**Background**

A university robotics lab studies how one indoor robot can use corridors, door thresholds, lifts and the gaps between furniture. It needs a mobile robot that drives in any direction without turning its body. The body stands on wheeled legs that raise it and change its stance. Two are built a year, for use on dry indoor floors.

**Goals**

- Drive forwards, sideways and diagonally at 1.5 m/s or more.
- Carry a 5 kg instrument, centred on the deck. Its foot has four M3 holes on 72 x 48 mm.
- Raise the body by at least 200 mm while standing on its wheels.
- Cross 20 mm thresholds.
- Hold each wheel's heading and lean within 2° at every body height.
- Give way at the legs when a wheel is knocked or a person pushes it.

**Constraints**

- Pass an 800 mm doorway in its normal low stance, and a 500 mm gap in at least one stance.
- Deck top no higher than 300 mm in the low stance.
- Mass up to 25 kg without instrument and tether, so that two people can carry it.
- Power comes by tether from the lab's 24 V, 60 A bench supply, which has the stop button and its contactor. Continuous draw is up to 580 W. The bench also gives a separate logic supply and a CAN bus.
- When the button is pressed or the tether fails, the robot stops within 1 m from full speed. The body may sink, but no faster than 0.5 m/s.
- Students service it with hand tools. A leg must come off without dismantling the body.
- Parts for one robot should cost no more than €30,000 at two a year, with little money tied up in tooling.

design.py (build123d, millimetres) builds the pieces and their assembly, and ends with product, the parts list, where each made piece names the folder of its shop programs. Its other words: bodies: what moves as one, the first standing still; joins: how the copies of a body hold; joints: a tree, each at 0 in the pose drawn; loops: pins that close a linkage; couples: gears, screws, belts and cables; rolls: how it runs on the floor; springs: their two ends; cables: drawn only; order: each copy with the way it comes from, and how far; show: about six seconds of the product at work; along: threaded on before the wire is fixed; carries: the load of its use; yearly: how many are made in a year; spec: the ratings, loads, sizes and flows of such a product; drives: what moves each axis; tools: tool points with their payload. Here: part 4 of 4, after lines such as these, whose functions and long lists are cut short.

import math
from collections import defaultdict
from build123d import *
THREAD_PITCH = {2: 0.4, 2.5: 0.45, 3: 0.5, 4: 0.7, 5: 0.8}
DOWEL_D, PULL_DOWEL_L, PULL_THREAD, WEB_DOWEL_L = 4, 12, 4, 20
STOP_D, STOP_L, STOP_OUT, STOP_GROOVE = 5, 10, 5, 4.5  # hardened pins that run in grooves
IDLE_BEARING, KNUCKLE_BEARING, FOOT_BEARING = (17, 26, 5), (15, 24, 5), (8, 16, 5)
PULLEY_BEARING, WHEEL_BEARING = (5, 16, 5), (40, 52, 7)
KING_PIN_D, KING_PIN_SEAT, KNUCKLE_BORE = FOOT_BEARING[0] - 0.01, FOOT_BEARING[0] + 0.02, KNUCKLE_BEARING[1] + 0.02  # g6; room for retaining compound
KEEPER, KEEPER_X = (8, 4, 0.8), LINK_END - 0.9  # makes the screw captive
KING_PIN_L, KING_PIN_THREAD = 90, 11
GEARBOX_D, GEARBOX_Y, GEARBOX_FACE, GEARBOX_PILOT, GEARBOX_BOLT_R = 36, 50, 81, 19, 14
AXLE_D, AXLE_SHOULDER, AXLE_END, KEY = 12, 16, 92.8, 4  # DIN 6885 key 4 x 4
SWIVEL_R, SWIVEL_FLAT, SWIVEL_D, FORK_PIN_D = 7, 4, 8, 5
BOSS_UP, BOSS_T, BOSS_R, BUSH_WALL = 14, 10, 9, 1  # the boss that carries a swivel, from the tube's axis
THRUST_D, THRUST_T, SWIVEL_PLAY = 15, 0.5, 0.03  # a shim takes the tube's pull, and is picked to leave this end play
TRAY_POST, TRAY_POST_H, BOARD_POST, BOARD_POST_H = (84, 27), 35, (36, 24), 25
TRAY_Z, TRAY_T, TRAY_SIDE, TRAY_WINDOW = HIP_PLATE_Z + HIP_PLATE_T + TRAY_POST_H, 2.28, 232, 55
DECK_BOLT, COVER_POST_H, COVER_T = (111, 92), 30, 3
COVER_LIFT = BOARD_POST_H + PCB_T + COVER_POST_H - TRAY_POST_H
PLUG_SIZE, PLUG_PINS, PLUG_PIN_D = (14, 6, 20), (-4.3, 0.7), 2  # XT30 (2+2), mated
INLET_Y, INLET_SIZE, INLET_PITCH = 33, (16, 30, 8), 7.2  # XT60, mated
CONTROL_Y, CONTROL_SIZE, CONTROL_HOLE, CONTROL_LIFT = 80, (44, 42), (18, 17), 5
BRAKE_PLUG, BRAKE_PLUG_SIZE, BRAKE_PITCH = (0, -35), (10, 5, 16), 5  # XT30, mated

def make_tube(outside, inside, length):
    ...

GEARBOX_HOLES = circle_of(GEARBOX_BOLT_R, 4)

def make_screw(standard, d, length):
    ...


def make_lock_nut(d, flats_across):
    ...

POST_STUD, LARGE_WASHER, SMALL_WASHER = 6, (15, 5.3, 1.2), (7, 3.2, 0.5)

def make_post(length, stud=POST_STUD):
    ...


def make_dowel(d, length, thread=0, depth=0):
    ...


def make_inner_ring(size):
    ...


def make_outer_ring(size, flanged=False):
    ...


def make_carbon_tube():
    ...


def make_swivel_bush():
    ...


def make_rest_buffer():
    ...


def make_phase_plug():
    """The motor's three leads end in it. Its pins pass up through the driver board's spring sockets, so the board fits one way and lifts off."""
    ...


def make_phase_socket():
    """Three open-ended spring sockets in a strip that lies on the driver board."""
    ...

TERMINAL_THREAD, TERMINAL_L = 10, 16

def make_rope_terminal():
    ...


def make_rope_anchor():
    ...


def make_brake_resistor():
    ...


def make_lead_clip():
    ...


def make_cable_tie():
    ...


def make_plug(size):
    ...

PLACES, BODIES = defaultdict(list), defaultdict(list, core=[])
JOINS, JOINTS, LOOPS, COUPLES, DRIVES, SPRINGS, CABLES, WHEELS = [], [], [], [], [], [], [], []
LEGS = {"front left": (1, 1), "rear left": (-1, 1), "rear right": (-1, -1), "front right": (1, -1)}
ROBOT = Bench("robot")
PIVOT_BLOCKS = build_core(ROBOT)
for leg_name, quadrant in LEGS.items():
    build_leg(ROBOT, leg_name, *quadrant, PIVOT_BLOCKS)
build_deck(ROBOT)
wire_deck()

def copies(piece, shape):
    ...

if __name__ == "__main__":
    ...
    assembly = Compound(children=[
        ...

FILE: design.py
        *copies("Idle bearing outer", make_outer_ring(IDLE_BEARING, flanged=True)),  # Idle bearing outer
        *copies("Pulley bearing inner", make_inner_ring(PULLEY_BEARING)),  # Pulley bearing inner
        *copies("Pulley bearing outer", make_outer_ring(PULLEY_BEARING)),  # Pulley bearing outer
        *copies("Knuckle bearing inner", make_inner_ring(KNUCKLE_BEARING)),  # Knuckle bearing inner
        *copies("Knuckle bearing outer", make_outer_ring(KNUCKLE_BEARING, flanged=True)),  # Knuckle bearing outer
        *copies("Foot bearing inner", make_inner_ring(FOOT_BEARING)),  # Foot bearing inner
        *copies("Foot bearing outer", make_outer_ring(FOOT_BEARING, flanged=True)),  # Foot bearing outer
        *copies("Wheel bearing inner", make_inner_ring(WHEEL_BEARING)),  # Wheel bearing inner
        *copies("Wheel bearing outer", make_outer_ring(WHEEL_BEARING)),  # Wheel bearing outer
        *copies("Carbon tube", make_carbon_tube()),  # Carbon tube
        *copies("Swivel bush", make_swivel_bush()),  # Swivel bush
        *copies("Thrust shim", make_tube(THRUST_D, SWIVEL_D, THRUST_T)),  # Thrust shim
        *copies("Eye bush", make_tube(FORK_PIN_D + 2 * BUSH_WALL, FORK_PIN_D + 0.04, 2 * SWIVEL_FLAT)),  # Eye bush
        *copies("King pin", make_dowel(KING_PIN_D, KING_PIN_L, 5, KING_PIN_THREAD)),  # King pin
        *copies("Dowel 4x8", make_dowel(4, 8)),  # Dowel 4x8
        *copies("Dowel 4x20", make_dowel(DOWEL_D, WEB_DOWEL_L)),  # Dowel 4x20
        *copies("Pull dowel", make_dowel(DOWEL_D, PULL_DOWEL_L, 2.5, PULL_THREAD)),  # Pull dowel
        *copies("Dowel 5x40", make_dowel(5, 40)),  # Dowel 5x40
        *copies("Dowel 5x16", make_dowel(5, 16)),  # Dowel 5x16
        *copies("Dowel 5x12", make_dowel(5, 12)),  # Dowel 5x12
        *copies("Stop pin", make_dowel(STOP_D, STOP_L)),  # Stop pin
        *copies("Rope terminal", make_rope_terminal()),  # Rope terminal
        *copies("Rope anchor", make_rope_anchor()),  # Rope anchor

        *copies("Rest buffer", make_rest_buffer()),  # Rest buffer
        *copies("Cable clip", make_lead_clip()),  # Cable clip
        *copies("Cable tie", make_cable_tie()),  # Cable tie
        *copies("Lead plug", make_plug(PLUG_SIZE)),  # Lead plug
        *copies("Drive plug", make_plug(PLUG_SIZE)),  # Drive plug
        *copies("Supply plug", make_plug(INLET_SIZE)),  # Supply plug
        *copies("Driver plug", make_plug(PLUG_SIZE)),  # Driver plug
        *copies("Phase plug", make_phase_plug()),  # Phase plug
        *copies("Phase socket", make_phase_socket()),  # Phase socket
        *copies("Brake plug", make_plug(BRAKE_PLUG_SIZE)),  # Brake plug
        *copies("Brake resistor", make_brake_resistor()),  # Brake resistor
        *copies("Tray post", make_post(TRAY_POST_H)),  # Tray post
        *copies("Board post", make_post(BOARD_POST_H)),  # Board post
        *copies("Cover post", make_post(COVER_POST_H)),  # Cover post
        *copies("Board spacer", make_tube(6, 3.2, CONTROL_LIFT)),  # Board spacer
        *copies("Washer M3", make_tube(*SMALL_WASHER)),  # Washer M3
        *copies("Retaining washer", make_tube(*KEEPER)),  # Retaining washer
        *copies("Washer M5", make_tube(10, 5.3, 1)),  # Washer M5
        *copies("Large washer M5", make_tube(*LARGE_WASHER)),  # Large washer M5
        *copies("Lock nut M3", make_lock_nut(3, 5.5)),  # Lock nut M3
        *copies("Cap screw M2x5", make_screw("ISO4762", 2, 5)),  # Cap screw M2x5
        *copies("Cap screw M2.5x8", make_screw("ISO4762", 2.5, 8)),  # Cap screw M2.5x8
        *copies("Cap screw M3x10", make_screw("ISO4762", 3, 10)),  # Cap screw M3x10
        *copies("Cap screw M3x12", make_screw("ISO4762", 3, 12)),  # Cap screw M3x12
        *copies("Cap screw M3x45", make_screw("ISO4762", 3, 45)),  # Cap screw M3x45
        *copies("Cap screw M4x16", make_screw("ISO4762", 4, 16)),  # Cap screw M4x16
        *copies("Cap screw M4x25", make_screw("ISO4762", 4, 25)),  # Cap screw M4x25
        *copies("Cap screw M4x30", make_screw("ISO4762", 4, 30)),  # Cap screw M4x30
        *copies("Button screw M3x6", make_screw("ISO7380", 3, 6)),  # Button screw M3x6
        *copies("Button screw M3x8", make_screw("ISO7380", 3, 8)),  # Button screw M3x8
        *copies("Button screw M3x16", make_screw("ISO7380", 3, 16)),  # Button screw M3x16
        *copies("Button screw M3x30", make_screw("ISO7380", 3, 30)),  # Button screw M3x30
        *copies("Button screw M4x10", make_screw("ISO7380", 4, 10)),  # Button screw M4x10
        *copies("Button screw M5x10", make_screw("ISO7380", 5, 10)),  # Button screw M5x10
        *copies("Countersunk screw M3x8", make_screw("ISO10642", 3, 8)),  # Countersunk screw M3x8
        *copies("Countersunk screw M4x12", make_screw("ISO10642", 4, 12)),  # Countersunk screw M4x12
        *copies("Countersunk screw M4x16", make_screw("ISO10642", 4, 16)),  # Countersunk screw M4x16
    ])


def made(folder, material, finish):
    return {"folder": folder, "material": material, "finish": finish}


def thread(male, d, start, end, at=(0, 0)):
    return {"male": male, "d": d, "pitch": THREAD_PITCH[d], "from": [*at, start], "to": [*at, end]}


def bought(name, finish, material, grams, *threads):
    return {"bought": name, "finish": finish, "material": material, "grams": grams, "threads": list(threads)}


def post(length):
    return bought(f"hexagon standoff M3 x {length}, male and female", "brass", "brass", round(0.22 * length),
                  thread(True, 3, 0, -POST_STUD), thread(False, 3, length, length - 9))


def pose(pitch, yaw=0):
    """All legs alike; a positive yaw swings them toward the rolling direction."""
    return {**{f"{leg} pitch": pitch for leg in LEGS}, **{f"{leg} yaw": -sx * sy * yaw for leg, (sx, sy) in LEGS.items()}}


BRIGHT, BLACK, WHEEL_GREY = "aluminium", "#26262a anodised", "#8e8882 matt"
LEG_MOTOR = "frameless brushless motor 56 x 12, 24 V 8 A peak, 0.5 N m rated, 1.6 N m peak"
GEARMOTOR = "brushless outrunner motor 24 V 150 W, wound for 4190 rpm, with encoder magnet and planetary gearbox 15:1"

product = {
    "name": "Omnidirectional wheel-leg mobile robot",
    "yearly": 2,
    "pieces": {
        "Hip plate": made("hip_plate", "aluminium 6061-T6", BLACK),
        "Core web": made("core_web", "aluminium 6061-T6", BRIGHT),
        "Belly plate": made("belly_plate", "aluminium 6061-T6", BRIGHT),
        "Pivot block": made("pivot_block", "aluminium 6061-T6", BRIGHT),
        "Rest foot": made("rest_foot", "acetal (POM)", "white plastic"),
        "Tray": made("tray", "aluminium 5052-H32", BLACK),
        "Deck rim": made("deck_rim", "PA12", "#f0ebe4 plastic"),
        "Deck cover": made("deck_cover", "acrylic", "clear"),
        "Tether clamp": made("tether_clamp", "PA12", "black plastic"),
        "Power board": made("power_board", "FR4", "#202020 solder mask"),
        "Controller board": made("controller_board", "FR4", "#a02828 solder mask"),
        "Driver board": made("driver_board", "FR4", "#1c5a30 solder mask"),
        "Bearing cap": made("bearing_cap", "aluminium 6061-T6", BLACK),
        "Ring gear": made("ring_gear", "alloy steel 42CrMo4", "blackened steel"),
        "Outer shim": made("outer_shim", "stainless spring steel 301", "stainless steel"),
        "Inner shim": made("inner_shim", "stainless spring steel 301", "stainless steel"),
        "Planet carrier": made("planet_carrier", "aluminium 7075-T6", BLACK),
        "Carrier plate": made("carrier_plate", "aluminium 7075-T6", BRIGHT),
        "Planet pinion": made("planet_pinion", "case-hardening steel 16MnCr5", "steel"),
        "Planet wheel": made("planet_wheel", "alloy steel 42CrMo4", "steel"),
        "Sun shaft": made("sun_shaft", "alloy steel 42CrMo4", "steel"),
        "Magnet holder": made("magnet_holder", "aluminium 6061-T6", BRIGHT),
        "Motor case": made("motor_case", "aluminium 6061-T6", BLACK),
        "End shield": made("end_shield", "aluminium 6061-T6", BLACK),
        "Driver cap": made("driver_cap", "PA12", "black plastic"),
        "Wheel driver cap": made("driver_cap", "PA12", "#b8892c plastic"),
        "Hip saddle": made("hip_saddle", "aluminium 7075-T6", BRIGHT),
        "Drive cheek": made("drive_cheek", "aluminium 7075-T6", BRIGHT),
        "Idle cheek": made("idle_cheek", "aluminium 7075-T6", BRIGHT),
        "Idle stub": made("idle_stub", "aluminium 7075-T6", BRIGHT),
        "Drive arm": made("drive_arm", "aluminium 7075-T6", BRIGHT),
        "Drive arm mirrored": made("drive_arm_mirrored", "aluminium 7075-T6", BRIGHT),
        "Idle arm": made("idle_arm", "aluminium 7075-T6", BRIGHT),
        "Idle arm mirrored": made("idle_arm_mirrored", "aluminium 7075-T6", BRIGHT),
        "Link base": made("link_base", "aluminium 7075-T6", BRIGHT),
        "Link cover": made("link_cover", "aluminium 7075-T6", "polished aluminium"),
        "Link nose": made("link_nose", "aluminium 7075-T6", BRIGHT),
        "Pulley block": made("pulley_block", "aluminium 6061-T6", BRIGHT),
        "Tension yoke": made("tension_yoke", "aluminium 7075-T6", BRIGHT),
        "Pulley": made("pulley", "aluminium 7075-T6", BRIGHT),
        "Guide tube": made("guide_tube", "aluminium 6061-T6", BRIGHT),
        "Compensator spring": made("spring", "spring steel", "#7a3020 paint"),
        "Stop sleeve": made("stop_sleeve", "aluminium 6061-T6", BRIGHT),
        "Crosshead": made("crosshead", "acetal (POM)", "black plastic"),
        "Knuckle": made("knuckle", "aluminium 7075-T6", BRIGHT),
        "Knuckle pin": made("knuckle_pin", "aluminium 7075-T6", BRIGHT),
        "Pin cap": made("pin_cap", "aluminium 7075-T6", BRIGHT),
        "Knuckle spacer": made("knuckle_spacer", "aluminium 6061-T6", BRIGHT),
        "Carrier head": made("carrier_head", "aluminium 7075-T6", BRIGHT),
        "Carrier foot": made("carrier_foot", "aluminium 7075-T6", BRIGHT),
        "Motor plate": made("motor_plate", "aluminium 7075-T6", BRIGHT),
        "Motor plate mirrored": made("motor_plate_mirrored", "aluminium 7075-T6", BRIGHT),
        "Motor sleeve": made("motor_sleeve", "aluminium 6061-T6", "#b03030 anodised"),
        "Wheel hub": made("wheel_hub", "aluminium 6061-T6", BLACK),
        "Wheel spacer": made("wheel_spacer", "aluminium 6061-T6", BRIGHT),
        "Race spacer": made("race_spacer", "aluminium 6061-T6", BRIGHT),
        "Outer plate right": made("outer_plate_right", "stainless steel 304", WHEEL_GREY),
        "Outer plate left": made("outer_plate_left", "stainless steel 304", WHEEL_GREY),
        "Inner plate right": made("inner_plate_right", "stainless steel 304", WHEEL_GREY),
        "Inner plate left": made("inner_plate_left", "stainless steel 304", WHEEL_GREY),
        "Roller": made("roller", "rubber NR", "#5c5c60 rubber"),
        "Roller core": made("roller_core", "brass C360", "brass"),
        "Roller axle": made("roller_axle", "stainless steel 303", "stainless steel"),
        "Swivel": made("swivel", "alloy steel 42CrMo4", "nickel"),
        "Tube fork": made("tube_fork", "aluminium 7075-T6", BRIGHT),
        "Tube collar": made("tube_collar", "aluminium 6061-T6", BLACK),
        "Leg motor stator": bought(LEG_MOTOR, "copper", "steel", 115),
        "Leg motor rotor": bought(LEG_MOTOR, "steel", "steel", 40),
        "Encoder magnet": {"bought": "MAGNET 6x2.5"},
        "Output encoder": bought("absolute side-shaft magnetic encoder head (MA710, for fields from 15 mT), 3.3 V 12 mA, PWM, with lead and JST SH plug", "black plastic", "PA6", 1.5),
        "Output encoder ring": bought("bonded ring magnet 48 x 42 x 6, magnetised across", "black plastic", "steel", 15),
        "Output seal": {"bought": "ORING 43x1.5", "material": "rubber NBR"},
        "Wheel motor stator": bought(GEARMOTOR, "copper", "steel", 75),
        "Wheel motor rotor": bought(GEARMOTOR, "#b02020 paint", "steel", 45),
        "Wheel gearbox case": bought(GEARMOTOR, "blackened steel", "steel", 150, *[thread(False, 3, GEARBOX_FACE, GEARBOX_FACE - 7, at) for at in GEARBOX_HOLES]),
        "Wheel gearbox output": bought(GEARMOTOR, "steel", "steel", 35, thread(False, 5, AXLE_END, AXLE_END - 11)),
        "Needle cup": bought("drawn cup needle bearing BK0408, closed end", "steel", "steel", 2),
        "Output bearing inner": bought("crossed roller bearing CRBT405A 40 x 51 x 5", "steel", "steel", 9),
        "Output bearing outer": bought("crossed roller bearing CRBT405A 40 x 51 x 5", "steel", "steel", 18),
        "Rotor bearing inner": {"bought": "BEARING 688"},
        "Rotor bearing outer": {"bought": "BEARING 688"},
        "Idle bearing inner": bought("flanged ball bearing F6803ZZ", "steel", "steel", 3),
        "Idle bearing outer": bought("flanged ball bearing F6803ZZ", "steel", "steel", 6),
        "Pulley bearing inner": {"bought": "BEARING 625"},
        "Pulley bearing outer": {"bought": "BEARING 625"},
        "Knuckle bearing inner": bought("flanged ball bearing F6802ZZ", "steel", "steel", 2.5),
        "Knuckle bearing outer": bought("flanged ball bearing F6802ZZ", "steel", "steel", 5.5),
        "Foot bearing inner": bought("flanged ball bearing F688ZZ", "steel", "steel", 1.3),
        "Foot bearing outer": bought("flanged ball bearing F688ZZ", "steel", "steel", 3.2),
        "Wheel bearing inner": bought("ball bearing 6808ZZ 40 x 52 x 7", "steel", "steel", 11),
        "Wheel bearing outer": bought("ball bearing 6808ZZ 40 x 52 x 7", "steel", "steel", 22),
        "Carbon tube": bought("carbon fibre tube 14 x 12 x 212, cut and cross-drilled", "#323234 plastic", "carbon fibre", 14),
        "Swivel bush": bought("flanged plain bush, PTFE lined, 8 x 10 x 10", "bronze", "bronze", 3),
        "Thrust shim": bought("thrust shim washer 8 x 15 x 0.5, PTFE-filled acetal, picked for thickness", "black plastic", "acetal (POM)", 0.1),
        "Eye bush": bought("plain bush, PTFE lined, 5 x 7 x 8", "bronze", "bronze", 1),
        "King pin": bought("hardened and ground shaft 8 g6 x 90, one end tapped M5", "steel", "steel", 34, thread(False, 5, 0, KING_PIN_THREAD)),
        "Dowel 4x8": {"bought": "ISO2338 4x8"},
        "Dowel 4x20": {"bought": "ISO2338 4x20"},
        "Pull dowel": bought("hardened pull dowel 4 x 12, tapped M2.5", "steel", "steel", 1, thread(False, 2.5, 0, PULL_THREAD)),
        "Dowel 5x40": {"bought": "ISO2338 5x40"},
        "Dowel 5x16": {"bought": "ISO2338 5x16"},
        "Dowel 5x12": {"bought": "ISO2338 5x12"},
        "Stop pin": bought("hardened dowel ISO 8734 5 x 10", "steel", "steel", 1.5),
        "Rope terminal": bought("swaged stud terminal M3 for 1.2 mm rope", "stainless steel", "stainless steel", 1, thread(True, 3, 0, TERMINAL_THREAD)),
        "Rope anchor": bought("swaged flanged stop 6 x 3 for 1.2 mm rope", "stainless steel", "stainless steel", 1),
        "Rest buffer": bought("push-in rubber buffer 14 x 6 for an 8 mm hole", "#d8d8d4 rubber", "rubber", 1.2),
        "Cable clip": bought("self-adhesive flat cable clip", "black plastic", "PA6", 0.3),
        "Cable tie": bought("cable tie 2.5 x 100", "black plastic", "PA6", 0.1),
        "Lead plug": bought("XT30 (2+2) in-line connector pair, 15 A", "#f0a818 plastic", "PA6", 3),
        "Drive plug": bought("XT30 (2+2) connector pair, 15 A", "#f0a818 plastic", "PA6", 3),
        "Supply plug": bought("XT60PW connector pair, 30 A, 60 A peak", "#f0a818 plastic", "PA6", 8),
        "Driver plug": bought("XT30PW (2+2) right-angle connector pair, 15 A", "#f0a818 plastic", "PA6", 3),
        "Phase plug": bought("three-pin motor lead plug, 1.5 mm gold pins at 4 mm, 15 A", "black plastic", "PA6", 0.7),
        "Phase socket": bought("three-way pass-through spring socket for 1.5 mm pins at 4 mm, 15 A", "black plastic", "PA6", 0.4),
        "Brake plug": bought("XT30U connector pair, 15 A, 30 A peak", "#f0a818 plastic", "PA6", 2),
        "Brake resistor": bought("aluminium housed wirewound braking resistor HS50, 1 ohm", "#b8892c anodised", "aluminium", 32),
        "Tray post": post(TRAY_POST_H),
        "Board post": post(BOARD_POST_H),
        "Cover post": post(COVER_POST_H),
        "Board spacer": bought("spacer 3.2 x 6 x 5", "brass", "brass", 1),
        "Washer M3": {"bought": "ISO7089 M3"},
        "Retaining washer": bought("push-on retaining clip for a captive M4 screw", "blackened steel", "spring steel", 0.2),
        "Washer M5": {"bought": "ISO7089 M5"},
        "Large washer M5": bought("large washer DIN 9021 M5", "blackened steel", "steel", 1.5),
        "Lock nut M3": {"bought": "ISO10511 M3"},
        "Cap screw M2x5": {"bought": "ISO4762 M2x5", "finish": "blackened steel"},
        "Cap screw M2.5x8": {"bought": "ISO4762 M2.5x8", "finish": "blackened steel"},
        "Cap screw M3x10": {"bought": "ISO4762 M3x10", "finish": "blackened steel"},
        "Cap screw M3x12": {"bought": "ISO4762 M3x12", "finish": "blackened steel"},
        "Cap screw M3x45": {"bought": "ISO4762 M3x45", "finish": "blackened steel"},
        "Cap screw M4x16": {"bought": "ISO4762 M4x16", "finish": "blackened steel"},
        "Cap screw M4x25": {"bought": "ISO4762 M4x25", "finish": "blackened steel"},
        "Cap screw M4x30": bought("socket cap screw M4 x 30, class 12.9, fully threaded", "blackened steel", "steel", 3.5, thread(True, 4, 0, -30)),
        "Button screw M3x6": {"bought": "ISO7380 M3x6", "finish": "blackened steel"},
        "Button screw M3x8": {"bought": "ISO7380 M3x8"},
        "Button screw M3x16": {"bought": "ISO7380 M3x16"},
        "Button screw M3x30": {"bought": "ISO7380 M3x30"},
        "Button screw M4x10": {"bought": "ISO7380 M4x10", "finish": "stainless steel"},
        "Button screw M5x10": {"bought": "ISO7380 M5x10", "finish": "blackened steel"},
        "Countersunk screw M3x8": {"bought": "ISO10642 M3x8"},
        "Countersunk screw M4x12": {"bought": "ISO10642 M4x12"},
        "Countersunk screw M4x16": {"bought": "ISO10642 M4x16"},
    },
    "bodies": dict(BODIES),
    "joins": JOINS,  # screws in tapped metal also get a medium thread locker, which is not listed
    "joints": JOINTS,
    "loops": LOOPS,
    "couples": COUPLES,
    "springs": SPRINGS,
    "drives": DRIVES,
    "rolls": {"along": [1, 0, 0], "wheels": WHEELS},
    # Motor rail: 24 V from a 60 A bench supply through its contactor, by the tether's red and dark wires (4 mm2) to the XT60 and the 30 A fuse of the
    #   power board. All twelve drives at rated torque and speed draw 24 A; the wheels at peak (32 A) with the legs at rated draw 45 A for the half second
    #   of a start, which is the controller's limit. Each drive has a 10 A fuse, an XT30 (2+2) at both ends and a red and a black lead, 8 A peak.
    # Brake chopper: above 27 V the power board switches the 1 ohm resistor across the rail (730 W; a stop from full speed returns 36 J).
    # Stop loop: 15 mA through the bench's safety relay and stop button, the tether's yellow cable and the pale cable to the power board. When it opens
    #   (button, supply or tether), the contactor cuts the drives and the resistor stays across the rail, so that all motors brake through their bridges'
    #   diodes with no logic alive: the robot stops from 1.7 m/s in about 0.8 m, and the loaded body sinks onto its buffers, at a speed still to be worked out.
    # Logic rail: 24 V, 0.2 A, which the stop button leaves on, by the yellow five-core cable to the controller board, with the host's CAN pair.
    # 3.3 V: a step-down converter on the controller board and on each driver board, 0.2 A.
    # Each of the twelve motors plugs by three pins into the bridge of the driver board behind it, whose encoder chip reads the shaft's magnet.
    #   Each leg actuator's output encoder plugs into the same board by a three-core lead, and gives the joint's own angle at power-up.
    # The drives' CAN bus, 500 kbit/s, runs from the controller by the pale cable to the power board, and on by each plug's grey pair. The inertial sensor
    #   is on the controller board. There are no holding brakes or fans. The boards' firmware is not part of this design.
    "cables": CABLES,
    "order": ROBOT.steps,
    "show": [
        {"move": {"roll": 300}, "seconds": 1.3},
        {"move": pose(60), "seconds": 1.4},
        {"move": pose(60, 40), "seconds": 1},
        {"move": {"roll": 0}, "seconds": 1.3},
        {"move": pose(0), "seconds": 1.5},
    ],
    "tools": [{"on": "Deck cover-1", "at": [0, 0, TRAY_Z + COVER_LIFT + COVER_T], "payload_kg": 5}],
    "carries": [{"on": ["Deck cover-1"], "newtons": 50}],
    "spec": {"grams": 20000, "volts": 24, "watts": 580},
}
